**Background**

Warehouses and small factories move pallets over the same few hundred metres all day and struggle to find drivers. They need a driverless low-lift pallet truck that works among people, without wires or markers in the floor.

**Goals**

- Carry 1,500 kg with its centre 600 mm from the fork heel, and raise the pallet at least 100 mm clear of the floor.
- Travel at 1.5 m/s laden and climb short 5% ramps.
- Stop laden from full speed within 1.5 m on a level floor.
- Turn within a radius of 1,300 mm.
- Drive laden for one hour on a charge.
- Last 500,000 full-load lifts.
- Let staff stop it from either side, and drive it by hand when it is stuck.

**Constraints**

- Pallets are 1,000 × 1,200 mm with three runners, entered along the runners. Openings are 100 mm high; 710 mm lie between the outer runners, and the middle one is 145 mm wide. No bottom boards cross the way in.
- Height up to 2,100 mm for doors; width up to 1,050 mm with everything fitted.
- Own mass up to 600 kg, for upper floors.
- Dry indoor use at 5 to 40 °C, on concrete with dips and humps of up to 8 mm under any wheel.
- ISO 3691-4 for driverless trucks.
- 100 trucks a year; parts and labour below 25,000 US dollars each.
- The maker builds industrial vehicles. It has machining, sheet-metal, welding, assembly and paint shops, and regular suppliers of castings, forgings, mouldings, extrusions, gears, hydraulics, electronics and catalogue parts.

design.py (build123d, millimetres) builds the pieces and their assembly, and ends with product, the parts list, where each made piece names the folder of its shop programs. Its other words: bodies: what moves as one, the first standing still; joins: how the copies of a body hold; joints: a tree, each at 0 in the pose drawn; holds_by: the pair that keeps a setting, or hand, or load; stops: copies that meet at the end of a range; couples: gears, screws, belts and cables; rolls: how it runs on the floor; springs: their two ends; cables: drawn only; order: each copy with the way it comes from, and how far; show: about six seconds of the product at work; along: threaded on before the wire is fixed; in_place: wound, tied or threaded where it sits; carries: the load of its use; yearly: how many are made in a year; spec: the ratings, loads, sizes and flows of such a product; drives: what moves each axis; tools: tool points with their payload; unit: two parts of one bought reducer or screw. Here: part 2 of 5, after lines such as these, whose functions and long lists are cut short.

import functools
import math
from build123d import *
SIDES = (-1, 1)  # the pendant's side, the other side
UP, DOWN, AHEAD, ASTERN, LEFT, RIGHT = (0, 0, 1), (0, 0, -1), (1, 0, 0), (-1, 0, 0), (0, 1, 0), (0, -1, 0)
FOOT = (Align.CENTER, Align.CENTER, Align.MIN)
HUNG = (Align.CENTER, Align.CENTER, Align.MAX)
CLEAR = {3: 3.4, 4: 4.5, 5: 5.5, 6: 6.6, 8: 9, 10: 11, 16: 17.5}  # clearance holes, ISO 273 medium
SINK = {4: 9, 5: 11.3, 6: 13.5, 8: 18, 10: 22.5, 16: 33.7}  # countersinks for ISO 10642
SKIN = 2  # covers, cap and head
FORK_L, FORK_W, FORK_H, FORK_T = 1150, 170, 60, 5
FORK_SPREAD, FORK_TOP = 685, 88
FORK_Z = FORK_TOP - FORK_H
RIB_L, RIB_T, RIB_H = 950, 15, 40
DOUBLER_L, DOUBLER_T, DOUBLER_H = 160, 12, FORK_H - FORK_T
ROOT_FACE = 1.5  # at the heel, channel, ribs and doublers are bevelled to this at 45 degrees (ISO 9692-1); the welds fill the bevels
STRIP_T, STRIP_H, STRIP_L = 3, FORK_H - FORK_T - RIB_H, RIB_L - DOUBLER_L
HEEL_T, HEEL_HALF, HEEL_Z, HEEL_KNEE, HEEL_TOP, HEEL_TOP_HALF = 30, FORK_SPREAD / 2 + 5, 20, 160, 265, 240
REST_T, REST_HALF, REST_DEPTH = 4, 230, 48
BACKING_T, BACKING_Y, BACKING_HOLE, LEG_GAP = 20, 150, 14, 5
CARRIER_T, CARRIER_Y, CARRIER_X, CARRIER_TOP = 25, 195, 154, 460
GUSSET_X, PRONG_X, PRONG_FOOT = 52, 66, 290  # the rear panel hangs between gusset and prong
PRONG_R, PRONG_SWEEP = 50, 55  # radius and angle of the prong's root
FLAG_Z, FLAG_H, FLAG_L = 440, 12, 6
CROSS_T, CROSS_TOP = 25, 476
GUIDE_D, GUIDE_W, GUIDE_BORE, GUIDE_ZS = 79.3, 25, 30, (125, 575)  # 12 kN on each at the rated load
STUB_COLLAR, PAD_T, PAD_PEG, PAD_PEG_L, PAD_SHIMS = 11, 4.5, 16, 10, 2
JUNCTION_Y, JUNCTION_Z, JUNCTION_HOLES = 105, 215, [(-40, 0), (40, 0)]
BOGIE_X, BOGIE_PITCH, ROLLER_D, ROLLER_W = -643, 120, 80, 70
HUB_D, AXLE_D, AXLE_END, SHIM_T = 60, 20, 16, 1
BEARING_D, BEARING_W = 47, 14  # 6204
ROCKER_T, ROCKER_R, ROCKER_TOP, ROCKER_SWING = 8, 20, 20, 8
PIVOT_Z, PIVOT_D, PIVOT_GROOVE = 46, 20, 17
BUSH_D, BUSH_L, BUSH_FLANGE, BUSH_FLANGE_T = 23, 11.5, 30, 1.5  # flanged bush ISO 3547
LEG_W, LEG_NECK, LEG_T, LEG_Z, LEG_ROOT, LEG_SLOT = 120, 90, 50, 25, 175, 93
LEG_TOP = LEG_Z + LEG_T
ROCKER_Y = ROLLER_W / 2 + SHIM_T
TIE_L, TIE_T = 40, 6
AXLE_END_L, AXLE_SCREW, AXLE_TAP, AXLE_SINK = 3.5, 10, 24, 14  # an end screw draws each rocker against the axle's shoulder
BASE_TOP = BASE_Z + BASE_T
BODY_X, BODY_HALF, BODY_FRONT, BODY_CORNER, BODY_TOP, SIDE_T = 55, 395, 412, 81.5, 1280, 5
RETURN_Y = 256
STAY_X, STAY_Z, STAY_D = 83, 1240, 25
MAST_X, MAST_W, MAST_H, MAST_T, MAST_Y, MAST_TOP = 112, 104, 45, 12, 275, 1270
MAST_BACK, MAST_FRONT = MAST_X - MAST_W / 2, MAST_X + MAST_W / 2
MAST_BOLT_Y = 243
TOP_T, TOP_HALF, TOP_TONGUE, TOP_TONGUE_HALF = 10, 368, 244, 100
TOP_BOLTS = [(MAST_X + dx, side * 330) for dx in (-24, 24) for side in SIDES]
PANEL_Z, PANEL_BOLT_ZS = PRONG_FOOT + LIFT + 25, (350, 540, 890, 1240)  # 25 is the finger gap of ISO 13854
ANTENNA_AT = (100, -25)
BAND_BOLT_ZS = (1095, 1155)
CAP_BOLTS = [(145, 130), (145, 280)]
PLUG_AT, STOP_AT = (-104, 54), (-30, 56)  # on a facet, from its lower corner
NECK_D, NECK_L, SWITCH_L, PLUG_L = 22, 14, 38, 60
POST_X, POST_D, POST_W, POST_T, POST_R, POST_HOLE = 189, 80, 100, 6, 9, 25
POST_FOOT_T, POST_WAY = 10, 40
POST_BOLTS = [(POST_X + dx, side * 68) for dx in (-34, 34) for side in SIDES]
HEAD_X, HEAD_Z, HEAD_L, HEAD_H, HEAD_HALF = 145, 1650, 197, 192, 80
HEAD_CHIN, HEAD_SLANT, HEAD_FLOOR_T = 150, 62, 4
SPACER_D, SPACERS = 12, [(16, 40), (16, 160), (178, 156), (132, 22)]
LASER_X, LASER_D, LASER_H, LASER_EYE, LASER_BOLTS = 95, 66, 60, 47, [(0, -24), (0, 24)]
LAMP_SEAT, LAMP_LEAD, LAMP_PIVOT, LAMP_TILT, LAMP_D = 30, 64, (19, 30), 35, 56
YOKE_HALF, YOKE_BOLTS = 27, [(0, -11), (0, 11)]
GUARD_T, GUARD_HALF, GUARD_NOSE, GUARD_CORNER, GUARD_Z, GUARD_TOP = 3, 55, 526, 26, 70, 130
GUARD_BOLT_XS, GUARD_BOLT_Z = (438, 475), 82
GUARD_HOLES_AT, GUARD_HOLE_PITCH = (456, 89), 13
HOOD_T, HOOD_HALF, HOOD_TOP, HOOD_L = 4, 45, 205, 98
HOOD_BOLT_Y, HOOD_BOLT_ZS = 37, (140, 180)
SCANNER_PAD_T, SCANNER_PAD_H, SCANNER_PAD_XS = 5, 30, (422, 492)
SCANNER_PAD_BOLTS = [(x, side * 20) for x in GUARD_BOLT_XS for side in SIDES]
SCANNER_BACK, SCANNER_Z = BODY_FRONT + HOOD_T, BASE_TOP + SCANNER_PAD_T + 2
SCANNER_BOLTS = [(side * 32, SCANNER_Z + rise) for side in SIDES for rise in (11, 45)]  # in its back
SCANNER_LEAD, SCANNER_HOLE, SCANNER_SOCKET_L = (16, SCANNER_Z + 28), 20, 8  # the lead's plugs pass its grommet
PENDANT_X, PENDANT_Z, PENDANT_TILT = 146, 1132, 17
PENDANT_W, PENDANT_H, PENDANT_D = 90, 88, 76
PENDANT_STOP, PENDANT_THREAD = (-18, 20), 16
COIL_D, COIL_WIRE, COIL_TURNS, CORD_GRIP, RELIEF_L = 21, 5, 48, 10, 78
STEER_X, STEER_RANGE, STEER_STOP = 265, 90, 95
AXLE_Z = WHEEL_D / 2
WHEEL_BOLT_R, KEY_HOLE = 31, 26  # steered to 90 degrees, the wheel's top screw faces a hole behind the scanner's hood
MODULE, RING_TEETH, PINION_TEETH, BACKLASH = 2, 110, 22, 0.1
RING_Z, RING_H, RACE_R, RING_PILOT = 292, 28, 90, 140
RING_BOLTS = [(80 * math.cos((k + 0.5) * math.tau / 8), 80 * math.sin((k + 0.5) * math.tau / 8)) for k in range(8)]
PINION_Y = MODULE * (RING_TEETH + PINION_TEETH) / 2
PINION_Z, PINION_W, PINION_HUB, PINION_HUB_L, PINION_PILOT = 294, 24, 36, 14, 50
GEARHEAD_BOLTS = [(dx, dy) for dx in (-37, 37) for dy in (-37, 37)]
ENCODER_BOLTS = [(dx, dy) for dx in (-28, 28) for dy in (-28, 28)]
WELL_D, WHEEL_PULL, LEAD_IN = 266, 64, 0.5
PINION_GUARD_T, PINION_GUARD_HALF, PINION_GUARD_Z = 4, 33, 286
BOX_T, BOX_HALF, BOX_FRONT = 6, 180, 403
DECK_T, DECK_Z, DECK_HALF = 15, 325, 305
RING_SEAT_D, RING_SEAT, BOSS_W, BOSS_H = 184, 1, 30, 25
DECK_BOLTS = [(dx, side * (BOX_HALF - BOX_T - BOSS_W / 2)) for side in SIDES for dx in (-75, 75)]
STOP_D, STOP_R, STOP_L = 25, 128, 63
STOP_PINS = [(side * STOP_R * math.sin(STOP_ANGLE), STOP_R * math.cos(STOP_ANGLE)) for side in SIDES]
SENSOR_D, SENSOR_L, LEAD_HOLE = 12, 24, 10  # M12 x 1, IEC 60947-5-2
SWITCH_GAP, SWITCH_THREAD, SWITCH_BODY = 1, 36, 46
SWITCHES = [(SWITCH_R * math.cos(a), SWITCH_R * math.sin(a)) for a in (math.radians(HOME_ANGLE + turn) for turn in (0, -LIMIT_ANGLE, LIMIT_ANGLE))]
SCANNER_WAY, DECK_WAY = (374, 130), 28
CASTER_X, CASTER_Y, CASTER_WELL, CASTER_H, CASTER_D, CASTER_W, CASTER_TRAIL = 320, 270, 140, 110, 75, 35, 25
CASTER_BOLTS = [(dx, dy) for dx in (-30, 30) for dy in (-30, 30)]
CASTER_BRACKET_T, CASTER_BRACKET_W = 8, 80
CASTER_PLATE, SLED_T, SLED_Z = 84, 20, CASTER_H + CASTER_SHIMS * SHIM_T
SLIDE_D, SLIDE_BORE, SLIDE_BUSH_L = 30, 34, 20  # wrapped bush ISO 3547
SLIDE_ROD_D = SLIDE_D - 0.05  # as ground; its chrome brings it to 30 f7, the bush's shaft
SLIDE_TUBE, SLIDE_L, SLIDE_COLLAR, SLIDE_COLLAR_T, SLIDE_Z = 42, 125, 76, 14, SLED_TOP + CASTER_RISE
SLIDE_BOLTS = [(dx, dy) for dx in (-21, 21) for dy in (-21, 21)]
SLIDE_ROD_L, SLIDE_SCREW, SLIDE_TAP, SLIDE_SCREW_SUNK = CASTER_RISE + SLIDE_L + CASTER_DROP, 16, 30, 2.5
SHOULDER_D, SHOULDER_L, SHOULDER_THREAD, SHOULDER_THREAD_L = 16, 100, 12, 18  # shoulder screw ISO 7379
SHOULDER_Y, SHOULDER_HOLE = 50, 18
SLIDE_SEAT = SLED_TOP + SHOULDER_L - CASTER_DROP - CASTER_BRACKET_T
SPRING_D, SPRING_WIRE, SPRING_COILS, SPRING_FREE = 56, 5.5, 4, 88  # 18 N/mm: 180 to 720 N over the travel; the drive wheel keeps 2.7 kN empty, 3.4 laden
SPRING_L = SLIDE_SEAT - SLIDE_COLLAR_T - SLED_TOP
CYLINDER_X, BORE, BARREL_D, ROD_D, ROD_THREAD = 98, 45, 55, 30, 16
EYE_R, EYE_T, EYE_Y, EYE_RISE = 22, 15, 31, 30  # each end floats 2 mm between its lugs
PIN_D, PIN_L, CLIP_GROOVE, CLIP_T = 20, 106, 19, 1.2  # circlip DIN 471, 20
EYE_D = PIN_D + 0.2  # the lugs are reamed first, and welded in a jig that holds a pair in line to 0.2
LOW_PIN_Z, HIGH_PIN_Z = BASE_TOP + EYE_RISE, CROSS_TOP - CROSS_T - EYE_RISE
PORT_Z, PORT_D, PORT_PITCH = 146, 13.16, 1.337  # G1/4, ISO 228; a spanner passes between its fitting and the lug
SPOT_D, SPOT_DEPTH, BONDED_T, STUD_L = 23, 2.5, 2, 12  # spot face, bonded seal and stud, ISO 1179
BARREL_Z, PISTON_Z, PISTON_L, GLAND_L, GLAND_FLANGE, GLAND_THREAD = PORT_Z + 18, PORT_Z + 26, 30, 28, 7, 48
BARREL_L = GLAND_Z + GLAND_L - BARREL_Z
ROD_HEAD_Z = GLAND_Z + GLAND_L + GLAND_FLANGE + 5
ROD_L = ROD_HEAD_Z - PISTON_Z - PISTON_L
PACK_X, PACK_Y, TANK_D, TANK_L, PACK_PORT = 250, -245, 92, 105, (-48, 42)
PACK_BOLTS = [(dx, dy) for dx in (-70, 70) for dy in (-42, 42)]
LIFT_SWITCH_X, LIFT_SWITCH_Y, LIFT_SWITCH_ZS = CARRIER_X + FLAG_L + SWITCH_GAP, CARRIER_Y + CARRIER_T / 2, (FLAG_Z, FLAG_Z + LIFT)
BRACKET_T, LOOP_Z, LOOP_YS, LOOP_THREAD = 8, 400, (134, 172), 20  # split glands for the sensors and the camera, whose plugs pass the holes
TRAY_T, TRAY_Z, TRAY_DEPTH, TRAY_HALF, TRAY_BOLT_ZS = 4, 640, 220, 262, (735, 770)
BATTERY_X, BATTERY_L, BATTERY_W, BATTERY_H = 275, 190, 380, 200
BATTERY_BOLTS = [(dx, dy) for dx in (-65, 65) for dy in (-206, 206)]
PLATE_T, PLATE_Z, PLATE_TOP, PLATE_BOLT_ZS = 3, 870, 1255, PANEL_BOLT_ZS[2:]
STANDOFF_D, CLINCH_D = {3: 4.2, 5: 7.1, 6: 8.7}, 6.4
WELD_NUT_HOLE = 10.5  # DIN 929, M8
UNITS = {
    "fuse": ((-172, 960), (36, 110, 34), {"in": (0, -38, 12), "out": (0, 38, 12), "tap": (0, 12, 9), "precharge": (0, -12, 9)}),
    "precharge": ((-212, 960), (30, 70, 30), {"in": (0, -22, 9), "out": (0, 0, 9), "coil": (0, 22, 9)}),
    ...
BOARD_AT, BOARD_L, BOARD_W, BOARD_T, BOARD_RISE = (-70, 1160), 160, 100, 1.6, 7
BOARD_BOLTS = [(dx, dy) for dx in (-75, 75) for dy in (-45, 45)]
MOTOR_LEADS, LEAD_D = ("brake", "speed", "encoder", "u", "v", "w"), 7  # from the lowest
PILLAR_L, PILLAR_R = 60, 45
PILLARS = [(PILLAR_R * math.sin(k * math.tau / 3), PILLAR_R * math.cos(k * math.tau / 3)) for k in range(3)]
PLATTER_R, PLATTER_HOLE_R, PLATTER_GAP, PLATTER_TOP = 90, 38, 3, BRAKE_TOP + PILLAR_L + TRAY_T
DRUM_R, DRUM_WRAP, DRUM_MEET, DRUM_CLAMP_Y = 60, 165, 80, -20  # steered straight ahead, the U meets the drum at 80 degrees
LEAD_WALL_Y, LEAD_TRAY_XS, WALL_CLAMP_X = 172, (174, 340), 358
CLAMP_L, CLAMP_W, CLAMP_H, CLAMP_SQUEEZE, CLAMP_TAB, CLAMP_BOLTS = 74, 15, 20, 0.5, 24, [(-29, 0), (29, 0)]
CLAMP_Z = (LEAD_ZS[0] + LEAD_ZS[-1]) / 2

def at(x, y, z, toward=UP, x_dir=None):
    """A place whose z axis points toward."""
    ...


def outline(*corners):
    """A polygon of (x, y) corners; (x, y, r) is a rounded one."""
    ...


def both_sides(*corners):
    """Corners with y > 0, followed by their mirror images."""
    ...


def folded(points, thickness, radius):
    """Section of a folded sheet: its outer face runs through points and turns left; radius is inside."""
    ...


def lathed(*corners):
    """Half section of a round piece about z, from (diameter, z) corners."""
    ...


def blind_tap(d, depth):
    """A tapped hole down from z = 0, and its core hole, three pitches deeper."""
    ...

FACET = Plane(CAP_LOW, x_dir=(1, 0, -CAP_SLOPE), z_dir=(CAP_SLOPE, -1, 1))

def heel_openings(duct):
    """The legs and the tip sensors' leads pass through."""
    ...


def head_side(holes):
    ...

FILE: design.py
def make_head_lid():
    return head_side(holes=True)


def make_head_floor():
    with BuildPart() as floor:
        with BuildSketch():
            Rectangle(HEAD_CHIN, 2 * (HEAD_HALF - SKIN), align=(Align.MIN, Align.CENTER))
            with Locations((POST_X - HEAD_X, 0)):
                Circle(POST_WAY / 2, mode=Mode.SUBTRACT)
        extrude(amount=HEAD_FLOOR_T)
    return floor.part


def make_lamp_yoke():
    along, out = LAMP_PIVOT
    with BuildPart() as yoke:
        extrude(Plane.YZ * folded([(-YOKE_HALF, out + 12), (-YOKE_HALF, 0), (YOKE_HALF, 0), (YOKE_HALF, out + 12)], SKIN, SKIN), 40, both=True)
        with BuildSketch(Plane.XZ) as arm:
            with Locations((along, out)):
                Circle(8)
            with Locations((0, 9)):
                Rectangle(24, 1)
            make_hull()
            Rectangle(24, 9, align=(Align.CENTER, Align.MIN))
            with Locations((along, out)):
                Circle(CLEAR[5] / 2, mode=Mode.SUBTRACT)
        extrude(amount=YOKE_HALF, both=True, mode=Mode.INTERSECT)
        with Locations(YOKE_BOLTS):
            Cylinder(CLEAR[5] / 2, 4 * SKIN, mode=Mode.SUBTRACT)
    return yoke.part


LAMP_AXIS_UP = 13


def make_lamp():
    """Finned spot lamp that shines along +x; its pivot is the y axis."""
    with BuildPart() as lamp:
        revolve(outline((-8, 0), (-8, 12, 4), (22, LAMP_D / 2 - 3), (42, LAMP_D / 2 - 1), (42, LAMP_D / 2), (58, LAMP_D / 2, 1.5),
                        (58, LAMP_D / 2 - 6), (54, LAMP_D / 2 - 6), (54, 0)).moved(Location((0, 0, LAMP_AXIS_UP))), Axis((0, 0, LAMP_AXIS_UP), AHEAD))
        for angle in (0, 45, 90, -45, -90):
            fin = outline((0, 10), (43, 10), (43, LAMP_D / 2 - 0.5), (20, LAMP_D / 2 - 0.5), (0, 19))
            extrude(Location((0, 0, LAMP_AXIS_UP), (90 + angle, 0, 0)) * fin, 1, both=True)
        Cylinder(7, 2 * (YOKE_HALF - SKIN), rotation=(90, 0, 0))
        Cylinder(5 / 2, 2 * YOKE_HALF, rotation=(90, 0, 0), mode=Mode.SUBTRACT)
    return lamp.part


def make_lamp_lens():
    with BuildPart() as lens:
        revolve(lathed((0, 0), (LAMP_D - 12, 0), (LAMP_D - 12, 1.5), (28, 1.5), (20, 3.5, 20), (6, 4), (0, 4)), Axis.Z)
    return lens.part


# ---------------------------------------------------------------- bumper scanner
def make_scanner_guard():
    plan = both_sides((BODY_FRONT + 1, GUARD_HALF), (GUARD_NOSE - GUARD_CORNER, GUARD_HALF), (GUARD_NOSE, GUARD_HALF - GUARD_CORNER))[::-1]
    with BuildPart() as guard:
        extrude(Plane.XY.offset(GUARD_Z) * folded(plan, GUARD_T, GUARD_T), GUARD_TOP - GUARD_Z, dir=UP)
        with Locations([at(x, 0, GUARD_BOLT_Z, LEFT) for x in GUARD_BOLT_XS]):
            Cylinder(CLEAR[6] / 2, 4 * GUARD_HALF, mode=Mode.SUBTRACT)
        with BuildSketch(Plane.XZ), Locations(GUARD_HOLES_AT), GridLocations(GUARD_HOLE_PITCH, 0, 5, 1):
            Circle(GUARD_T / 2)
        extrude(amount=GUARD_HALF, both=True, mode=Mode.SUBTRACT)
    return guard.part


def make_scanner_hood():
    """It carries the scanner on its upright, which lies flat on the skirt."""
    with BuildPart() as hood:
        extrude(Plane.XZ * folded([(BODY_FRONT + HOOD_L, HOOD_TOP), (BODY_FRONT, HOOD_TOP), (BODY_FRONT, SCANNER_Z)], HOOD_T, HOOD_T),
                HOOD_HALF, both=True)
        extrude(outline(*both_sides((BODY_X, HOOD_HALF), (BODY_FRONT + HOOD_L, HOOD_HALF, 30))), HOOD_TOP, dir=UP, mode=Mode.INTERSECT)
        with BuildSketch(Plane.YZ.offset(BODY_FRONT)):
            with Locations([(side * HOOD_BOLT_Y, z) for side in SIDES for z in HOOD_BOLT_ZS]):
                Circle(CLEAR[6] / 2)  # wide, for the two side plates' seam
            with Locations(SCANNER_LEAD):  # round the lead's grommet
                Circle(SCANNER_HOLE / 2 + 3)
        extrude(amount=HOOD_T, mode=Mode.SUBTRACT)
        with Locations([at(BODY_FRONT, y, z, ASTERN) for y, z in SCANNER_BOLTS]):
            CounterSinkHole(CLEAR[5] / 2, SINK[5] / 2, 2 * HOOD_T, counter_sink_angle=90)
    return hood.part


# ---------------------------------------------------------------- pendant
# Its origin is on the side plate, level with the box's back; x as the truck's, -y outward
PENDANT_BACK = Plane(Location((0, -24, 0), (90 + PENDANT_TILT, 0, 0)))
PENDANT_FACE = PENDANT_BACK.offset(PENDANT_D - 4)
GRIP_Y, GRIP_Z = -56, -166
CORD_EXIT = Vector(0, GRIP_Y + 4, GRIP_Z)
PENDANT_SOCKETS = [Location(PENDANT_FACE) * Location(PENDANT_STOP), at(*CORD_EXIT, DOWN)]


def make_pendant_case():
    with BuildPart() as case:
        with BuildSketch(PENDANT_BACK):
            RectangleRounded(PENDANT_W - 12, PENDANT_H - 8, 3)
        with BuildSketch(PENDANT_BACK.offset(PENDANT_D)):
            RectangleRounded(PENDANT_W, PENDANT_H, 3)
        loft()
        with BuildSketch(Plane((0, GRIP_Y - 8, -50))):  # pistol grip
            RectangleRounded(42, 34, 5)
        with BuildSketch(Plane((0, GRIP_Y, GRIP_Z))):
            RectangleRounded(30, 32, 5)
        loft()
        with BuildSketch(Plane.YZ):  # knuckle bow
            Polygon((-50, GRIP_Z), (-38, GRIP_Z), (-8, -112), (-8, -36), (-50, -45), align=None)
            Polygon((-44, -148), (-18, -108), (-18, -92), (-44, -84), align=None, mode=Mode.SUBTRACT)
        extrude(amount=13, both=True)
        with Locations((0, 0, -73)):  # magnet holder
            Box(62, 10, 40, align=(Align.CENTER, Align.MAX, Align.CENTER))
        with BuildSketch(PENDANT_FACE):
            RectangleRounded(PENDANT_W - 8, PENDANT_H - 8, 2)
        extrude(amount=5, mode=Mode.SUBTRACT)
        with Locations(PENDANT_SOCKETS):  # for the stop button and the cord's gland
            Cylinder(PENDANT_THREAD / 2, 12, align=HUNG, mode=Mode.SUBTRACT)
    return case.part


def make_pendant_panel():
    with BuildPart() as panel:
        with BuildSketch():
            RectangleRounded(PENDANT_W - 9, PENDANT_H - 9, 2)
            with Locations(PENDANT_STOP):
                Circle(PENDANT_THREAD / 2 + 0.2, mode=Mode.SUBTRACT)
        extrude(amount=1.5)
        with Locations((0, 0, 1.5)), GridLocations(68, 66, 2, 2):
            Cone(3, 2, 1.2, align=FOOT)
    return panel.part


def make_pendant_stop():
    with BuildPart() as stop:
        revolve(lathed((0, 0), (19, 0), (19, 6), (25, 8), (25, 14, 2.5), (6, 15), (0, 15)), Axis.Z)
        Cylinder(PENDANT_THREAD / 2, 10, align=HUNG)
    return stop.part


def make_pendant_rocker():
    with BuildPart() as rocker:
        Box(15, 21, 2, align=FOOT)
        extrude(Plane.YZ * outline((-8, 2), (8, 2), (8, 6), (0, 3.5), (-8, 6)), 5, both=True)
    return rocker.part


def make_strain_relief():
    with BuildPart() as relief:
        revolve(lathed((0, 0), (22, 0), (22, -16), (17, -20), (10, -RELIEF_L), (0, -RELIEF_L)), Axis.Z)
        Cylinder(PENDANT_THREAD / 2, 10, align=FOOT)
        for k in range(7):
            with Locations((0, 0, -25 - 7.5 * k)):
                Cylinder(10 - 0.5 * k, 4)
        with Locations((0, 0, -RELIEF_L)):
            Hole(COIL_WIRE / 2, CORD_GRIP)
    return relief.part


# The coil's centre line, from the pendant's origin
COIL_PATH = [(0, -28, -292), (19, -26, -274), (46, -24, -230), (78, -22, -148), (97, -22, -50), (111, -30, 42)]


def coil_line():
    spine, steps = Edge.make_spline([Vector(p) for p in COIL_PATH]), 8 * COIL_TURNS
    points = []
    for k in range(4, steps + 1):
        t = k / steps
        place = 0.8 * t + 0.2 * t ** 3  # its weight opens the upper turns
        across = Vector(LEFT).cross(spine % place).normalized()
        turn = k * math.pi / 4
        points.append(spine @ place + (across * math.cos(turn) + (spine % place).cross(across) * math.sin(turn)) * -(COIL_D - COIL_WIRE) / 2)
    return points


def make_coiled_cord():
    start = CORD_EXIT - (0, 0, RELIEF_L)
    plug = FACET.from_local_coords((*PLUG_AT, SKIN + PLUG_L)) - Vector(PENDANT_X, -BODY_HALF, PENDANT_Z)
    with BuildPart() as cord:
        with BuildLine():
            coil = Spline(coil_line())
            low = Spline(start, coil @ 0, tangents=(DOWN, coil % 0))
            high = Spline(coil @ 1, plug + (-2, -42, -85), plug + (4, -40, -4), plug, tangents=(coil % 1, -FACET.z_dir))
            line = Wire([Line(start + (0, 0, CORD_GRIP), start), low, coil, high, Line(plug, plug - FACET.z_dir * CORD_GRIP)])
        with BuildSketch(Plane(line @ 0, z_dir=line % 0)):
            Circle(COIL_WIRE / 2)
        sweep(path=line, is_frenet=True)
    return cord.part


# ---------------------------------------------------------------- carriage
def heel_bar(length, thickness, height):
    """A bar about the x axis; the bevel at its end opens toward +y."""
    with BuildPart() as bar:
        Box(length, thickness, height, align=(Align.MAX, Align.CENTER, Align.CENTER))
        chamfer(bar.faces().sort_by(Axis.X)[-1].edges().sort_by(Axis.Y)[-1], thickness - ROOT_FACE)
    return bar.part


def make_fork_rib():
    return heel_bar(RIB_L, RIB_T, RIB_H)


def make_fork_doubler():
    """Beside each rib at the heel, where a fork carries 4.6 kN m; root to root, their bevels make a K."""
    return heel_bar(DOUBLER_L, DOUBLER_T, DOUBLER_H)


def make_duct_strip():
    """It closes the room above the inner rib, 12 x 15, through which the tip sensor's lead is drawn with its plug."""
    with BuildPart() as strip:
        Box(STRIP_L, STRIP_T, STRIP_H, align=(Align.MIN, Align.CENTER, Align.MIN))
    return strip.part


def make_heel_backing():
    """An arch over the leg, behind the heel plate: it takes the outer half of the fork's moment across to the roller plate."""
    edge = FORK_SPREAD / 2 - FORK_T
    with BuildPart() as backing:
        extrude(Plane.YZ * outline((BACKING_Y, FORK_Z), (edge, FORK_Z), (edge, HEEL_KNEE, 20), (BACKING_Y, HEEL_KNEE, 20)), BACKING_T / 2, both=True)
        extrude(heel_openings(BACKING_HOLE), BACKING_T, both=True, mode=Mode.SUBTRACT)
    return backing.part


def make_roller_plate():
    """Its gusset carries the back rest; its heel rests on the leg when the forks are down.
    The panel's slot turns toward the heel plate at its foot, so that the prong, which carries the upper roller, has a wide root."""
    top, arch, step = GUIDE_ZS[1] + 35, LEG_TOP + LEG_GAP, HEEL_T + BACKING_T
    slot, centre = PRONG_X - GUSSET_X, PRONG_X - PRONG_R
    root = PRONG_FOOT + math.sqrt(PRONG_R ** 2 - (MAST_BACK - centre) ** 2)
    with BuildPart() as plate:
        with BuildSketch(Plane.XZ):
            add(outline((HEEL_T, HEEL_KNEE), (step, HEEL_KNEE), (step, arch), (MAST_X - 15, arch, 10), (MAST_X, LEG_TOP),
                        (CARRIER_X, LEG_TOP, 5), (CARRIER_X, top, 10), (PRONG_X, top, 10), (PRONG_X, CARRIER_TOP), (REST_T + 6, CARRIER_TOP),
                        (REST_T, CARRIER_TOP - 6), (REST_T, HEEL_TOP), (HEEL_T, HEEL_TOP)))
            with Locations(((GUSSET_X + PRONG_X) / 2, CARRIER_TOP)):
                SlotCenterToCenter(2 * (CARRIER_TOP - root), slot, rotation=90, mode=Mode.SUBTRACT)
            with BuildLine(mode=Mode.PRIVATE):
                foot = CenterArc((centre, root), PRONG_R - slot / 2, 0, -PRONG_SWEEP)
            SlotArc(foot, slot, mode=Mode.SUBTRACT)
            with Locations((CARRIER_X, FLAG_Z)):  # flag for the two lift switches
                Rectangle(2 * FLAG_L, FLAG_H)
            with Locations([(MAST_X, z) for z in GUIDE_ZS]):
                Circle(GUIDE_BORE / 2, mode=Mode.SUBTRACT)
        extrude(amount=CARRIER_T / 2, both=True)
    return plate.part


def make_cross_member():
    with BuildPart() as member:
        Box(CARRIER_X - PRONG_X, 2 * CARRIER_Y, CROSS_T, align=(Align.MIN, Align.CENTER, Align.MAX))
    return member.part


STUB_TOP = STUB_COLLAR + GUIDE_W
STUB = [(GUIDE_BORE - 2, 5 - CARRIER_T), (GUIDE_BORE - 0.1, 6 - CARRIER_T), (GUIDE_BORE - 0.1, 0), (40, 0),
        (40, STUB_COLLAR), (GUIDE_BORE + 0.02, STUB_COLLAR), (GUIDE_BORE + 0.02, STUB_TOP - 1), (GUIDE_BORE - 2, STUB_TOP)]
STUB_BORE = [(PAD_PEG + 1, STUB_TOP), (PAD_PEG, STUB_TOP - 0.5), (PAD_PEG, STUB_TOP - PAD_PEG_L - 3)]


def make_stub_axle():
    with BuildPart() as stub:
        revolve(lathed((0, STUB[0][1]), *STUB, *STUB_BORE, (0, STUB_BORE[-1][1])), Axis.Z)
    return stub.part


THRUST_PAD = [(PAD_PEG - 1.5, -PAD_PEG_L), (PAD_PEG + 0.08, 0.8 - PAD_PEG_L), (PAD_PEG + 0.08, 0), (40, 0), (40, PAD_T)]


def make_thrust_pad():
    """Shims under it set the carriage's side play; the mast's web keeps it in."""
    with BuildPart() as pad:
        revolve(lathed((0, -PAD_PEG_L), *THRUST_PAD, (0, PAD_T)), Axis.Z)
    return pad.part


def ring(bore, outside, width, edge=0):
    with BuildPart() as part:
        Cylinder(outside / 2, width, align=FOOT)
        if edge:
            chamfer(part.edges().filter_by(GeomType.CIRCLE), edge)
        Cylinder(bore / 2, width, align=FOOT, mode=Mode.SUBTRACT)
    return part.part


def make_junction_box():
    with BuildPart() as box:
        Box(96, 24, 3, align=FOOT)
        Box(60, 44, 24, align=FOOT)
        with Locations([at(u, -22, 14, RIGHT) for u in (-18, 0, 18)]):
            Cylinder(5, 8, align=FOOT)
        with Locations((0, 0, 24)):
            Cylinder(7, 8, align=FOOT)
        with Locations(JUNCTION_HOLES):
            Hole(CLEAR[6] / 2)
    return box.part


def make_proximity_switch():
    """Its face is z = 0; it is screwed in to its gap and locked by a nut."""
    with BuildPart() as switch:
        revolve(lathed((0, 0), (SENSOR_D, 0), (SENSOR_D, SWITCH_THREAD), (10, SWITCH_THREAD), (10, SWITCH_BODY, 1), (0, SWITCH_BODY)), Axis.Z)
    return switch.part


def sensor(thread):
    with BuildPart() as body:
        Cylinder(SENSOR_D / 2, thread, align=HUNG)
        with BuildSketch():
            RegularPolygon(7, 6, major_radius=False)
        extrude(amount=5)
        Cylinder(5.5, SENSOR_L, align=FOOT)
    return body.part


# ---------------------------------------------------------------- legs and load rollers
LEG_TIP, LEG_THROAT = BOGIE_X - 35, BOGIE_X + (BOGIE_PITCH + ROLLER_D) / 2 + 10
CHEEK_Y = (LEG_W + LEG_SLOT) / 4


def make_leg():
    with BuildPart() as leg:
        with BuildSketch():
            add(outline(*both_sides((LEG_ROOT, LEG_NECK / 2), (LEG_THROAT + 150, LEG_NECK / 2, 200), (LEG_THROAT + 30, LEG_W / 2, 100),
                                    (LEG_TIP, LEG_W / 2, 6), (LEG_TIP, LEG_SLOT / 2), (LEG_THROAT, LEG_SLOT / 2, 8))))
        extrude(amount=LEG_T, dir=UP)
        with Locations(at(BOGIE_X, 0, PIVOT_Z - LEG_Z, LEFT)):
            Cylinder(PIVOT_D / 2, LEG_W, mode=Mode.SUBTRACT)
        with Locations((BOGIE_X, CHEEK_Y, PIVOT_Z - LEG_Z)):
            Cylinder(6 / 2, LEG_T, align=FOOT, mode=Mode.SUBTRACT)
    return leg.part


def make_rocker_stop():
    with BuildPart() as stop:
        Box(TIE_L, LEG_SLOT, TIE_T, align=HUNG)
    return stop.part

def make_rocker():
    """Its outer face looks toward +y."""
    drop = ROLLER_D / 2 - PIVOT_Z
    with BuildPart() as rocker:
        with BuildSketch(Plane.XZ):
            with Locations((0, drop)):
                SlotCenterToCenter(BOGIE_PITCH, 2 * ROCKER_R)
            add(outline((-BOGIE_PITCH / 2, drop + ROCKER_R), (-BOGIE_PITCH / 2, 0), (BOGIE_PITCH / 2, 0),
                        (BOGIE_PITCH / 2, drop + ROCKER_R), (35, ROCKER_TOP, 20), (-35, ROCKER_TOP, 20)))
            Circle(BUSH_D / 2, mode=Mode.SUBTRACT)
            with Locations((0, drop)), GridLocations(BOGIE_PITCH, 0, 2, 1):
                Circle(AXLE_END / 2, mode=Mode.SUBTRACT)
        extrude(amount=ROCKER_T / 2, both=True)
        with Locations([at(end * BOGIE_PITCH / 2, ROCKER_T / 2, drop, LEFT) for end in SIDES]):
            CounterSinkHole(AXLE_END / 2, SINK[AXLE_SCREW] / 2, counter_sink_angle=90)
    return rocker.part


def make_rocker_bush():
    """Its flange stands on the rocker's outer face, z = 0, and takes the side thrust against the leg's cheek."""
    end, seat = BUSH_FLANGE_T - BUSH_L, BUSH_D + 0.04
    with BuildPart() as bush:
        revolve(lathed((PIVOT_D, end), (BUSH_D - 1, end), (seat, end + 0.5), (seat, 0),
                       (BUSH_FLANGE, 0), (BUSH_FLANGE, BUSH_FLANGE_T), (PIVOT_D, BUSH_FLANGE_T)), Axis.Z)
    return bush.part


PIVOT_PIN = [(PIVOT_D - 2, -LEG_W / 2), (PIVOT_D - 0.05, 1 - LEG_W / 2), (PIVOT_D - 0.05, LEG_W / 2 - 1), (PIVOT_D - 2, LEG_W / 2)]
PIVOT_GROOVE_W = 6.5


def make_pivot_pin():
    with BuildPart() as pin:
        revolve(lathed((0, -LEG_W / 2), *PIVOT_PIN, (0, LEG_W / 2)), Axis.Z)
        with Locations((0, 0, CHEEK_Y - PIVOT_GROOVE_W / 2)):
            add(ring(PIVOT_GROOVE, PIVOT_D + 1, PIVOT_GROOVE_W), mode=Mode.SUBTRACT)
    return pin.part


def both_ends(*corners):
    """Corners of one half, from the middle out, and those of the other half before them."""
    return [*[(d, -z) for d, z in reversed(corners)], *corners]


SEAT_Z = ROLLER_W / 2 - BEARING_W
AXLE_SEAT, AXLE_JOURNAL = AXLE_D - 0.02, AXLE_END - 0.03  # ground to slide: the standing inner rings float, and a roller comes out by hand
AXLE_SHOULDER, AXLE_HALF = SEAT_Z - 0.15, ROCKER_Y + AXLE_END_L
ROLLER_AXLE = both_ends((25, AXLE_SHOULDER), (AXLE_SEAT, AXLE_SHOULDER), (AXLE_SEAT, ROCKER_Y - 0.5), (AXLE_D - 1, ROCKER_Y),
                        (AXLE_JOURNAL, ROCKER_Y), (AXLE_JOURNAL, AXLE_HALF - 0.3), (AXLE_END - 0.6, AXLE_HALF))
HUB_OUTSIDE = both_ends((HUB_D, ROLLER_W / 2 - 1), (HUB_D - 2, ROLLER_W / 2))
HUB_INSIDE = both_ends((40, SEAT_Z), (BEARING_D - 0.02, SEAT_Z), (BEARING_D - 0.02, ROLLER_W / 2 - 0.5), (BEARING_D + 1, ROLLER_W / 2))
TYRE_OUTSIDE = both_ends((ROLLER_D, ROLLER_W / 2 - 3), (ROLLER_D - 6, ROLLER_W / 2))


def make_roller_axle():
    with BuildPart() as axle:
        revolve(lathed((0, -AXLE_HALF), *ROLLER_AXLE, (0, AXLE_HALF)), Axis.Z)
        with Locations([at(0, 0, end * AXLE_HALF, (0, 0, end)) for end in SIDES]):
            add(blind_tap(AXLE_SCREW, AXLE_TAP), mode=Mode.SUBTRACT)
            CounterSinkHole(AXLE_SCREW / 2, AXLE_SINK / 2, AXLE_TAP, counter_sink_angle=90)
    return axle.part


def make_roller_hub():
    with BuildPart() as hub:
        revolve(lathed(*HUB_OUTSIDE, *reversed(HUB_INSIDE)), Axis.Z)
    return hub.part


def make_roller_tyre():
    with BuildPart() as tyre:
        revolve(lathed((HUB_D, -ROLLER_W / 2), *TYRE_OUTSIDE, (HUB_D, ROLLER_W / 2)), Axis.Z)
    return tyre.part


# ---------------------------------------------------------------- mast and frame
MAST_TAPS = [(6, z) for z in (*PANEL_BOLT_ZS, *BAND_BOLT_ZS)] + [(8, z) for z in TRAY_BOLT_ZS]


def make_mast_channel():
    """Both flanges are tapped alike, so that one piece serves on either side; no hole lies where a roller runs."""
    with BuildPart() as mast:
        with BuildSketch():
            Rectangle(MAST_W, MAST_H, align=(Align.CENTER, Align.MIN))
            with Locations((0, MAST_T)):
                Rectangle(MAST_W - 2 * MAST_T, MAST_H, align=(Align.CENTER, Align.MIN), mode=Mode.SUBTRACT)
        extrude(amount=MAST_TOP - LEG_TOP)
        with BuildSketch(Plane.YZ):
            for thread, z in MAST_TAPS:
                with Locations((MAST_Y - MAST_BOLT_Y, z - LEG_TOP)):
                    Circle(thread / 2)
        extrude(amount=MAST_W, both=True, mode=Mode.SUBTRACT)
    return mast.part


def make_mast_cap():
    x, y = MAST_W / 2, BODY_HALF - SIDE_T - MAST_Y
    with BuildPart() as cap:
        extrude(outline((-x, 0), (x, 0), (x, y, 7), (-x, y, 7)), TOP_T, dir=DOWN)
        with Locations([(bx - MAST_X, by - MAST_Y) for bx, by in TOP_BOLTS if by > 0]):
            Hole(8 / 2)
    return cap.part


STAY_L = BODY_HALF - MAST_Y


def make_mast_stay():
    with BuildPart() as stay:
        Cylinder(STAY_D / 2, STAY_L, align=FOOT)
    return stay.part


def make_top_plate():
    with BuildPart() as plate:
        with BuildSketch():
            add(outline(*both_sides((MAST_BACK, TOP_HALF, 4), (MAST_FRONT, TOP_HALF, 4),
                                    (MAST_FRONT, TOP_TONGUE_HALF, 15), (TOP_TONGUE, TOP_TONGUE_HALF, 15))[::-1]))
            with Locations((POST_X, 0)):
                Circle(POST_WAY / 2, mode=Mode.SUBTRACT)
            with Locations(POST_BOLTS):
                Circle(8 / 2, mode=Mode.SUBTRACT)
            with Locations([(x, side * y) for x, y in CAP_BOLTS for side in SIDES]):
                Circle(6 / 2, mode=Mode.SUBTRACT)
            with Locations(ANTENNA_AT):
                Circle(SENSOR_D / 2, mode=Mode.SUBTRACT)
        extrude(amount=-TOP_T)
        with Locations(TOP_BOLTS):
            CounterSinkHole(CLEAR[8] / 2, SINK[8] / 2, counter_sink_angle=90)
    return plate.part


def make_rear_panel():
    """It reaches down behind the back rest, and shuts hands out of the mast at every height of the forks."""
    foot = PANEL_BOLT_ZS[0] - 15
    with BuildPart() as panel:
        with BuildSketch(Plane.YZ):
            with Locations((0, foot)):
                RectangleRounded(2 * RETURN_Y - 3, BODY_TOP - foot, 3, align=(Align.CENTER, Align.MIN))
                RectangleRounded(2 * (MAST_Y - MAST_H), 2 * (PANEL_Z - foot), 5, mode=Mode.SUBTRACT)
            with Locations([(side * MAST_BOLT_Y, z) for side in SIDES for z in PANEL_BOLT_ZS]):
                Circle(7.5 / 2, mode=Mode.SUBTRACT)
        extrude(amount=-SKIN)
    return panel.part


def make_drive_box():
    with BuildPart() as box:
        extrude(folded(both_sides((MAST_FRONT + 6, BOX_HALF), (BOX_FRONT, BOX_HALF))[::-1], BOX_T, 8), DECK_Z - BASE_TOP, dir=UP)
        with BuildSketch(Plane.YZ.offset(BOX_FRONT)):
            with Locations((0, SCANNER_LEAD[1] - BASE_TOP)):
                SlotOverall(130, 36)
                RectangleRounded(KEY_HOLE + 14, AXLE_Z + WHEEL_BOLT_R + 20 - SCANNER_LEAD[1], 15, align=(Align.CENTER, Align.MIN))
        extrude(amount=-BOX_T, mode=Mode.SUBTRACT)
        with BuildSketch(Plane.XZ):  # hand holes to the gear case
            with Locations((STEER_X + 15, 150)):
                RectangleRounded(120, 110, 25)
        extrude(amount=BOX_HALF, both=True, mode=Mode.SUBTRACT)
    return box.part


DECK_BORES = [((0, 0), RING_PILOT), ((0, PINION_Y), PINION_PILOT), ((0, -PINION_Y), PINION_PILOT)]


def make_drive_deck():
    """About the steering axis; its top is z = 0. It is screwed to the drive box, and lifts out with the whole drive."""
    back, front = MAST_FRONT + 2 - STEER_X, BOX_FRONT - STEER_X
    with BuildPart() as deck:
        with BuildSketch():
            add(outline(*both_sides((back - 35, 90, 10), (back, 110, 10), (back, DECK_HALF, 8),
                                    (front - 50, DECK_HALF, 10), (front, DECK_HALF - 50, 10))[::-1]))
            for place, diameter in DECK_BORES:
                with Locations(place):
                    Circle(diameter / 2, mode=Mode.SUBTRACT)
            with Locations(RING_BOLTS):
                Circle(CLEAR[8] / 2, mode=Mode.SUBTRACT)
            with Locations([(x, y + PINION_Y) for x, y in GEARHEAD_BOLTS] + [(x, y - PINION_Y) for x, y in ENCODER_BOLTS]):
                Circle(5 / 2, mode=Mode.SUBTRACT)
            with Locations(SWITCHES):
                Circle(SENSOR_D / 2, mode=Mode.SUBTRACT)
            with Locations(STOP_PINS):
                Circle(STOP_D / 2 + 0.1, mode=Mode.SUBTRACT)
            with Locations(DECK_BOLTS):
                Circle(CLEAR[10] / 2, mode=Mode.SUBTRACT)
            with Locations((SCANNER_WAY[0] - STEER_X, SCANNER_WAY[1])):
                Circle(DECK_WAY / 2, mode=Mode.SUBTRACT)
            with Locations((PACK_X - STEER_X, PACK_Y)):
                Circle(TANK_D / 2 + 1, mode=Mode.SUBTRACT)
                with Locations(PACK_BOLTS):
                    Circle(8 / 2, mode=Mode.SUBTRACT)
        extrude(amount=-DECK_T)
        chamfer(deck.faces().sort_by(Axis.Z)[-1].edges().filter_by(GeomType.CIRCLE).filter_by(lambda e: round(2 * e.radius) in (RING_PILOT,
                PINION_PILOT)), LEAD_IN)
        with Locations((0, 0, -DECK_T)):
            Cylinder(RING_SEAT_D / 2, RING_SEAT, align=FOOT, mode=Mode.SUBTRACT)
    return deck.part


def make_deck_boss():
    with BuildPart() as boss:
        Box(BOSS_W, BOSS_W, BOSS_H, align=HUNG)
        Hole(10 / 2)
    return boss.part


def make_pinion_guard():
    """From the ring gear's teeth out to the drive box's wall."""
    half, start = PINION_GUARD_HALF, MODULE * (RING_TEETH + 2) / 2 + 2
    with BuildPart() as guard:
        section = folded([(-half, DECK_Z), (-half, PINION_GUARD_Z), (half, PINION_GUARD_Z), (half, DECK_Z)], PINION_GUARD_T, PINION_GUARD_T)
        extrude(Plane.XZ.offset(-start) * section, BOX_HALF - BOX_T - 2 - start, dir=LEFT)
    return guard.part


def make_steering_stop():
    with BuildPart() as pin:
        Cylinder(STOP_D / 2, STOP_L + DECK_T, align=HUNG)
    return pin.part


def make_caster_bracket():
    half, top = CASTER_WELL / 2 + 2 + CASTER_BRACKET_T, SLIDE_SEAT + CASTER_BRACKET_T - BASE_TOP
    with BuildPart() as bracket:
        extrude(Plane.YZ * folded([(half, 0), (half, top), (-half, top), (-half, 0)], CASTER_BRACKET_T, 10), CASTER_BRACKET_W / 2, both=True)
        Hole(SLIDE_TUBE / 2 + 0.3)
        with Locations(SLIDE_BOLTS):
            Hole(CLEAR[8] / 2)
        with Locations((0, SHOULDER_Y)):
            Hole(SHOULDER_HOLE / 2)
    return bracket.part


GUIDE_COLLAR_TOP = SLIDE_SEAT - SLIDE_Z
CASTER_GUIDE = [(SLIDE_TUBE - 1, 0), (SLIDE_TUBE, LEAD_IN), (SLIDE_TUBE, GUIDE_COLLAR_TOP - SLIDE_COLLAR_T),
                (SLIDE_COLLAR, GUIDE_COLLAR_TOP - SLIDE_COLLAR_T), (SLIDE_COLLAR, GUIDE_COLLAR_TOP),
                (SLIDE_TUBE, GUIDE_COLLAR_TOP), (SLIDE_TUBE, SLIDE_L - LEAD_IN), (SLIDE_TUBE - 1, SLIDE_L)]
CASTER_GUIDE_BORE = [(SLIDE_BORE + 1, SLIDE_L), (SLIDE_BORE, SLIDE_L - LEAD_IN), (SLIDE_BORE, LEAD_IN), (SLIDE_BORE + 1, 0)]


def make_caster_guide():
    """A bush in each end guides the rod. Its collar bears up against the bracket and seats the spring; its lower end is the upper stop."""
    with BuildPart() as guide:
        revolve(lathed(*CASTER_GUIDE, *CASTER_GUIDE_BORE), Axis.Z)
        with Locations(SLIDE_BOLTS):
            Hole(8 / 2)
    return guide.part


CASTER_ROD = [(SLIDE_ROD_D, 0), (SLIDE_ROD_D, SLIDE_ROD_L - 3), (SLIDE_D - 2, SLIDE_ROD_L)]


def make_caster_rod():
    with BuildPart() as rod:
        revolve(lathed((0, 0), *CASTER_ROD, (0, SLIDE_ROD_L)), Axis.Z)
        with Locations(at(0, 0, 0, DOWN)):
            add(blind_tap(SLIDE_SCREW, SLIDE_TAP), mode=Mode.SUBTRACT)
    return rod.part


def make_caster_carrier():
    with BuildPart() as carrier:
        with BuildSketch():
            RectangleRounded(CASTER_PLATE, CASTER_PLATE, 8)
            with Locations(CASTER_BOLTS):
                Circle(8 / 2, mode=Mode.SUBTRACT)
            with Locations((0, SHOULDER_Y)):
                RectangleRounded(32, 32, 8)
                Circle(SHOULDER_THREAD / 2, mode=Mode.SUBTRACT)
        extrude(amount=SLED_T)
        with Locations(at(0, 0, 0, DOWN)):
            CounterSinkHole(CLEAR[SLIDE_SCREW] / 2, SINK[SLIDE_SCREW] / 2 + SLIDE_SCREW_SUNK, counter_sink_angle=90)
    return carrier.part


def make_caster_spring():
    with BuildPart() as spring:
        Cylinder(SPRING_D / 2, SPRING_L, align=FOOT)
        Hole(SPRING_D / 2 - SPRING_WIRE)
    return spring.part


def make_shoulder_screw():
    """Its shoulder bears on z = 0. Loose in the bracket, it keeps the carrier from turning; its head is the caster's lower stop."""
    shank = SHOULDER_D - 0.03
    with BuildPart() as screw:
        revolve(lathed((0, -SHOULDER_THREAD_L), (SHOULDER_THREAD - 2, -SHOULDER_THREAD_L), (SHOULDER_THREAD, 1 - SHOULDER_THREAD_L),
                       (SHOULDER_THREAD, 0), (shank, 0), (shank, SHOULDER_L), (24, SHOULDER_L),
                       (24, SHOULDER_L + 11, 1), (0, SHOULDER_L + 11)), Axis.Z)
        with BuildSketch(Plane.XY.offset(SHOULDER_L + 11)):
            RegularPolygon(4, 6, major_radius=False)
        extrude(amount=-6, mode=Mode.SUBTRACT)
    return screw.part


def make_caster_shim():
    with BuildPart() as shim:
        with BuildSketch():
            RectangleRounded(CASTER_PLATE, CASTER_PLATE, 8)
            with Locations(CASTER_BOLTS):
                Circle(CLEAR[8] / 2, mode=Mode.SUBTRACT)
        extrude(amount=SHIM_T)
    return shim.part


def make_cylinder_lug():
    """Its eye is the y axis."""
    with BuildPart() as lug:
        with BuildSketch(Plane.XZ):
            Circle(EYE_R)
            add(outline((-30, -EYE_RISE), (30, -EYE_RISE), (EYE_R, 0), (-EYE_R, 0)))
            Circle(EYE_D / 2, mode=Mode.SUBTRACT)
        extrude(amount=EYE_T / 2, both=True)
    return lug.part


def make_switch_bracket():
    """It holds the two lift switches, and the glands that grip the carriage's two loops."""
    y, z, top, edge = min(LOOP_YS), LOOP_Z, LIFT_SWITCH_ZS[1] + 18, MAST_BOLT_Y + 15
    with BuildPart() as bracket:
        with BuildSketch(Plane.YZ):
            add(outline((y - 18, z - 18, 6), (edge, z - 18, 6), (edge, top, 6),
                        (LIFT_SWITCH_Y - 18, top, 6), (LIFT_SWITCH_Y - 18, z + 18, 6), (y - 18, z + 18, 6)))
            with Locations([(across, z) for across in LOOP_YS]):
                Circle(LOOP_THREAD / 2, mode=Mode.SUBTRACT)
            with Locations([(LIFT_SWITCH_Y, level) for level in LIFT_SWITCH_ZS]):
                Circle(SENSOR_D / 2, mode=Mode.SUBTRACT)
        extrude(amount=BRACKET_T)
    return bracket.part


def make_scanner_pad():
    """A shallow channel under the scanner; the guard is screwed to its flanges."""
    half, top, (start, end) = GUARD_HALF - GUARD_T, BASE_TOP + SCANNER_PAD_H, SCANNER_PAD_XS
    with BuildPart() as pad:
        section = folded([(-half, top), (-half, BASE_TOP), (half, BASE_TOP), (half, top)], SCANNER_PAD_T, SCANNER_PAD_T)
        extrude(Plane.YZ.offset(start) * section, end - start, dir=AHEAD)
        with Locations([(x, y, BASE_TOP + SCANNER_PAD_T) for x, y in SCANNER_PAD_BOLTS]):
            CounterSinkHole(CLEAR[6] / 2, SINK[6] / 2, counter_sink_angle=90)
        with Locations([at(x, 0, GUARD_BOLT_Z, LEFT) for x in GUARD_BOLT_XS]):
            Cylinder(6 / 2, 4 * half, mode=Mode.SUBTRACT)
    return pad.part


def make_battery_tray():
    with BuildPart() as tray:
        section = [(0, TRAY_BOLT_ZS[1] + 15 - TRAY_Z), (0, 0), (TRAY_DEPTH, 0), (TRAY_DEPTH, 30)]
        extrude(Plane.XZ * folded(section, TRAY_T, TRAY_T), TRAY_HALF, both=True)
        with Locations([(x + BATTERY_X - MAST_FRONT, y) for x, y in BATTERY_BOLTS]):
            Hole(WELD_NUT_HOLE / 2)
        with BuildSketch(), Locations((TRAY_DEPTH / 2, 0)), GridLocations(30, 2 * TRAY_HALF - 20, 4, 2):  # the harness is tied to these
            SlotOverall(14, 5)
        extrude(amount=TRAY_T, mode=Mode.SUBTRACT)
        with Locations([at(0, side * MAST_BOLT_Y, z - TRAY_Z, AHEAD) for side in SIDES for z in TRAY_BOLT_ZS]):
            Cylinder(10 / 2, 4 * TRAY_T, mode=Mode.SUBTRACT)
    return tray.part


def make_lead_tray():
    """It hangs under the battery tray, its floor level with the platter."""
    (back, front), outside, under = LEAD_TRAY_XS, LEAD_WALL_Y + TRAY_T, PLATTER_TOP - TRAY_T
    left, right, foot, relief = WALL_CLAMP_X - CLAMP_TAB / 2, WALL_CLAMP_X + CLAMP_TAB / 2, CLAMP_Z - CLAMP_L / 2, PLATTER_TOP + 3 * TRAY_T
    with BuildPart() as tray:
        section = folded([(DRUM_R + 4, under), (outside, under), (outside, TRAY_Z)], TRAY_T, TRAY_T)
        extrude(Plane.YZ.offset(back) * section, front - back, dir=AHEAD)
        with BuildSketch(Plane.XZ.offset(-outside)):  # tab for the clamp
            add(outline((front, TRAY_Z), (front, relief), (left, relief, 2), (left, foot, 4), (right, foot, 4), (right, TRAY_Z)))
            with Locations([(WALL_CLAMP_X, CLAMP_Z + rise) for rise, _ in CLAMP_BOLTS]):
                Circle(5 / 2, mode=Mode.SUBTRACT)
        extrude(amount=TRAY_T)
        with Locations((STEER_X, 0, PLATTER_TOP)):
            Hole(PLATTER_R + PLATTER_GAP)
    return tray.part


def make_lead_platter():
    """Its top is z = 0; the leads go down through its middle to the motor's sockets."""
    with BuildPart() as platter:
        with BuildSketch():
            Circle(PLATTER_R)
            Circle(PLATTER_HOLE_R, mode=Mode.SUBTRACT)
            with Locations(PILLARS):
                Circle(CLEAR[5] / 2, mode=Mode.SUBTRACT)
            with Locations((DRUM_R - TRAY_T - 3, DRUM_CLAMP_Y)):  # notch for the drum's tab and its clamp
                RectangleRounded(PLATTER_R, CLAMP_TAB + 6, 2, align=(Align.MIN, Align.CENTER), mode=Mode.SUBTRACT)
        extrude(amount=-TRAY_T)
    return platter.part


def make_lead_drum():
    """A rolled strip about the steering axis, welded along its inside; its straight end takes the clamp."""
    left, right, foot, top = DRUM_CLAMP_Y - CLAMP_TAB / 2, DRUM_CLAMP_Y + CLAMP_TAB / 2, CLAMP_Z - CLAMP_L / 2, CLAMP_Z + CLAMP_L / 2
    with BuildPart() as drum:
        with BuildSketch(Plane.XZ), Locations((DRUM_R, PLATTER_TOP)):
            Rectangle(TRAY_T, top - PLATTER_TOP, align=(Align.MAX, Align.MIN))
        revolve(axis=Axis.Z, revolution_arc=DRUM_WRAP)
        with BuildSketch(Plane.YZ.offset(DRUM_R)):
            add(outline((0, PLATTER_TOP), (0, top), (left, top, 4), (left, foot, 4), (right, foot, 4), (right, PLATTER_TOP)))
            with Locations([(DRUM_CLAMP_Y, CLAMP_Z + rise) for rise, _ in CLAMP_BOLTS]):
                Circle(5 / 2, mode=Mode.SUBTRACT)
        extrude(amount=-TRAY_T)
    return drum.part


def make_lead_clamp():
    """An open bridge, laid over the finished leads; its feet stand on z = 0."""
    with BuildPart() as clamp:
        with BuildSketch(Plane.XZ):
            add(outline((-CLAMP_L / 2, 0), (CLAMP_L / 2, 0), (CLAMP_L / 2, CLAMP_H, 2), (-CLAMP_L / 2, CLAMP_H, 2)))
            RectangleRounded(len(MOTOR_LEADS) * LEAD_D + 1, 2 * (LEAD_D - CLAMP_SQUEEZE), 3, mode=Mode.SUBTRACT)
        extrude(amount=CLAMP_W / 2, both=True)
        with Locations(CLAMP_BOLTS):
            Hole(CLEAR[5] / 2)
    return clamp.part


def make_pillar():
    with BuildPart() as pillar:
        with BuildSketch():
            RegularPolygon(4, 6, major_radius=False)
        extrude(amount=PILLAR_L)
        Cylinder(5 / 2, 8, align=HUNG)
        with Locations((0, 0, PILLAR_L)):
            Hole(5 / 2, 10)
    return pillar.part


def unit_bolts(name):
    width, height, _ = UNITS[name][1]
    return [(u, side * (height / 2 + 8)) for u in ((-width / 2 + 12, width / 2 - 12) if width > 80 else (0,)) for side in SIDES]


UNIT_BOLTS = [(UNITS[name][0][0] + u, UNITS[name][0][1] + v) for name in UNITS for u, v in unit_bolts(name)]


def make_electrical_plate():
    with BuildPart() as plate:
        with BuildSketch(Plane.YZ):
            with Locations((0, PLATE_Z)):
                RectangleRounded(2 * TRAY_HALF, PLATE_TOP - PLATE_Z, 5, align=(Align.CENTER, Align.MIN))
            with Locations((ANTENNA_AT[1], PLATE_TOP)):
                RectangleRounded(50, 70, 10, mode=Mode.SUBTRACT)
            with Locations([(side * MAST_BOLT_Y, z) for side in SIDES for z in (*PLATE_BOLT_ZS, *BAND_BOLT_ZS)]):
                Circle(7.5 / 2, mode=Mode.SUBTRACT)
            with Locations(UNIT_BOLTS):
                Circle(CLINCH_D / 2, mode=Mode.SUBTRACT)
            with Locations(BOARD_AT), Locations(BOARD_BOLTS):
                Circle(STANDOFF_D[3] / 2, mode=Mode.SUBTRACT)
        extrude(amount=PLATE_T)
    return plate.part


def make_post_foot():
    with BuildPart() as foot:
        with BuildSketch():
            RectangleRounded(POST_D + 20, 162, 8)
            Circle(POST_WAY / 2 + 5, mode=Mode.SUBTRACT)
            with Locations([(x - POST_X, y) for x, y in POST_BOLTS]):
                Circle(CLEAR[8] / 2, mode=Mode.SUBTRACT)
        extrude(amount=POST_FOOT_T)
    return foot.part


SPACER_L, SPACER_TAP = 2 * (HEAD_HALF - SKIN), 14


def make_head_spacer():
    with BuildPart() as spacer:
        Cylinder(SPACER_D / 2, SPACER_L, align=HUNG)
        add(blind_tap(5, SPACER_TAP), mode=Mode.SUBTRACT)
    return spacer.part


def make_laser_shelf():
    with BuildPart() as shelf:
        with BuildSketch():
            with Locations((0, SKIN - HEAD_HALF)):
                Rectangle(80, HEAD_HALF + 36, align=(Align.CENTER, Align.MIN))
            Circle(11, mode=Mode.SUBTRACT)
            with Locations(LASER_BOLTS):
                Circle(CLEAR[4] / 2, mode=Mode.SUBTRACT)
        extrude(amount=-HEAD_FLOOR_T)
    return shelf.part


# ---------------------------------------------------------------- lift cylinder
CAP_END = BARREL_Z - LOW_PIN_Z
CYLINDER_CAP = [(BARREL_D - 6, -EYE_R), (BARREL_D, 3 - EYE_R), (BARREL_D, CAP_END),
                (BORE - 0.1, CAP_END), (BORE - 0.1, CAP_END + 4), (BORE - 2, CAP_END + 5)]
CAP_ROOM_D, CAP_ROOM_Z = 32, PORT_Z - LOW_PIN_Z - 10


def make_cylinder_cap():
    with BuildPart() as cap:
        revolve(lathed((0, -EYE_R), *CYLINDER_CAP, (CAP_ROOM_D, CAP_END + 5), (CAP_ROOM_D, CAP_ROOM_Z), (0, CAP_ROOM_Z)), Axis.Z)
        Cylinder(PIN_D / 2, BARREL_D + 2, rotation=(90, 0, 0), mode=Mode.SUBTRACT)
        Cylinder(6 / 2, BARREL_D, rotation=(0, -90, 0), align=FOOT, mode=Mode.SUBTRACT)
        with Locations(at(0, 0, PORT_Z - LOW_PIN_Z, RIGHT)):
            Cylinder(PORT_D / 2, BARREL_D, align=FOOT, mode=Mode.SUBTRACT)
        with Locations(at(0, SPOT_DEPTH - BARREL_D / 2, PORT_Z - LOW_PIN_Z, RIGHT)):
            Cylinder(SPOT_D / 2, 2 * SPOT_DEPTH, align=FOOT, mode=Mode.SUBTRACT)
    return cap.part


BARREL_THREAD_L, BARREL_RELIEF, BREATHER_D, BREATHER_Z = 15, 4, 5, BARREL_L - GLAND_L - 3.5
SEAL_RAMP = (BORE + 1.4, 2)  # it leads the piston's seal into the bore


def make_cylinder_barrel():
    relief = BARREL_L - BARREL_THREAD_L
    ramp = relief - BARREL_RELIEF
    with BuildPart() as barrel:
        revolve(lathed((BORE, 0), (BARREL_D, 0), (BARREL_D, BARREL_L), (GLAND_THREAD, BARREL_L), (GLAND_THREAD, relief), (GLAND_THREAD + 0.4, relief),
                       (GLAND_THREAD + 0.4, ramp), (SEAL_RAMP[0], ramp), (BORE, ramp - SEAL_RAMP[1])), Axis.Z)
        with Locations(at(0, 0, BREATHER_Z, LEFT)):
            Cylinder(BREATHER_D / 2, BARREL_D, align=FOOT, mode=Mode.SUBTRACT)
    return barrel.part


PISTON = [(BORE - 2.3, 0), (BORE - 0.3, 1), (BORE - 0.3, PISTON_L - 1), (BORE - 2.3, PISTON_L)]
PISTON_GROOVES = [(37, 5, 6.3), (BORE - 3.1, 16, 8.2)]  # diameter, from, width: seal and guide ring
PISTON_BORE, PISTON_SEAT = ROD_THREAD + 0.1, (21, 1.6)


def make_guide_ring():
    with BuildPart() as strip:
        add(ring(PISTON_GROOVES[1][0], BORE - 0.06, 8))
        Box(BORE, 2, 8, align=(Align.MIN, Align.CENTER, Align.MIN), mode=Mode.SUBTRACT)
    return strip.part


def make_piston():
    with BuildPart() as piston:
        revolve(lathed((PISTON_BORE, 0), *PISTON, (PISTON_SEAT[0], PISTON_L),
                       (PISTON_SEAT[0], PISTON_L - PISTON_SEAT[1]), (PISTON_BORE, PISTON_L - PISTON_SEAT[1])), Axis.Z)
        for diameter, z, width in PISTON_GROOVES:
            with Locations((0, 0, z)):
                add(ring(diameter, BORE, width), mode=Mode.SUBTRACT)
    return piston.part


ROD_TAIL, ROD_NOSE, ROD_RELIEF = PISTON_L + 23, 20, (13, 4)
ROD = [(ROD_THREAD - 3, -ROD_TAIL), (ROD_THREAD, 1.5 - ROD_TAIL), (ROD_THREAD, 0), (ROD_D, 0), (ROD_D, ROD_L - 2),
       (ROD_D - 2, ROD_L), (ROD_THREAD, ROD_L), (ROD_THREAD, ROD_L + ROD_NOSE - 1.5), (ROD_THREAD - 3, ROD_L + ROD_NOSE)]


def make_piston_rod():
    with BuildPart() as rod:
        revolve(lathed((0, -ROD_TAIL), *ROD, (0, ROD_L + ROD_NOSE)), Axis.Z)
        with Locations((0, 0, ROD_L)):
            add(ring(ROD_RELIEF[0], ROD_THREAD + 1, ROD_RELIEF[1]), mode=Mode.SUBTRACT)
    return rod.part


GLAND_TOP = GLAND_L + GLAND_FLANGE
GLAND = [(BORE - 2, 0), (BORE - 0.1, 1), (BORE - 0.1, 12), (GLAND_THREAD, 13.5), (GLAND_THREAD, GLAND_L),
         (BARREL_D, GLAND_L), (BARREL_D, GLAND_TOP - 1), (BARREL_D - 2, GLAND_TOP)]
GLAND_GROOVES = [(41, 2.7, 3.3), (45.6, GLAND_L - 3, 3)]  # O-ring and thread relief
WIPER_D, WIPER_H = 38, 5
GLAND_BORE = [(WIPER_D, GLAND_TOP), (WIPER_D, GLAND_TOP - WIPER_H), (ROD_D + 0.12, GLAND_TOP - WIPER_H), (ROD_D + 0.12, 0)]
SPANNER_HOLES = [(-23, 0, GLAND_TOP), (23, 0, GLAND_TOP)]


def make_gland():
    with BuildPart() as gland:
        revolve(lathed(*GLAND, *GLAND_BORE), Axis.Z)
        for diameter, z, width in GLAND_GROOVES:
            with Locations((0, 0, z)):
                add(ring(diameter, GLAND_THREAD + 1, width), mode=Mode.SUBTRACT)
        with Locations(SPANNER_HOLES):
            Hole(4 / 2, 4)
    return gland.part


ROD_HEAD_FOOT, ROD_HEAD_TAP = ROD_HEAD_Z - HIGH_PIN_Z, ROD_NOSE + 4
ROD_HEAD = [(40, ROD_HEAD_FOOT), (BARREL_D, ROD_HEAD_FOOT + 15), (BARREL_D, EYE_R - 3), (BARREL_D - 6, EYE_R)]

def make_rod_head():
    with BuildPart() as head:
        revolve(lathed((ROD_THREAD, ROD_HEAD_FOOT), *ROD_HEAD, (0, EYE_R),
                       (0, ROD_HEAD_FOOT + ROD_HEAD_TAP + 3), (14, ROD_HEAD_FOOT + ROD_HEAD_TAP + 3),
                       (14, ROD_HEAD_FOOT + ROD_HEAD_TAP), (ROD_THREAD, ROD_HEAD_FOOT + ROD_HEAD_TAP)), Axis.Z)
        Cylinder(PIN_D / 2, BARREL_D + 2, rotation=(90, 0, 0), mode=Mode.SUBTRACT)
        Cylinder(6 / 2, BARREL_D, rotation=(0, 90, 0), align=FOOT, mode=Mode.SUBTRACT)
    return head.part


CYLINDER_PIN = both_ends((PIN_D - 0.06, PIN_L / 2 - 1), (PIN_D - 2, PIN_L / 2))
CLIP_Y = EYE_Y + EYE_T + 2


def make_cylinder_pin():
    with BuildPart() as pin:
        revolve(lathed((0, -PIN_L / 2), *CYLINDER_PIN, (0, PIN_L / 2)), Axis.Z)
        with Locations((0, 0, CLIP_Y), (0, 0, -CLIP_Y - CLIP_T - 0.1)):
            add(ring(CLIP_GROOVE, PIN_D + 1, CLIP_T + 0.1), mode=Mode.SUBTRACT)
    return pin.part


def make_circlip():
    with BuildPart() as clip:
        with BuildSketch():
            with Locations((0.5, 0)):
                Circle(11.8)
            with Locations((-11.2, 3.2), (-11.2, -3.2)):
                Circle(2.4)
                Circle(1, mode=Mode.SUBTRACT)
            Circle(CLIP_GROOVE / 2, mode=Mode.SUBTRACT)
            Rectangle(15, 2, align=(Align.MAX, Align.CENTER), mode=Mode.SUBTRACT)
        extrude(amount=CLIP_T)
    return clip.part
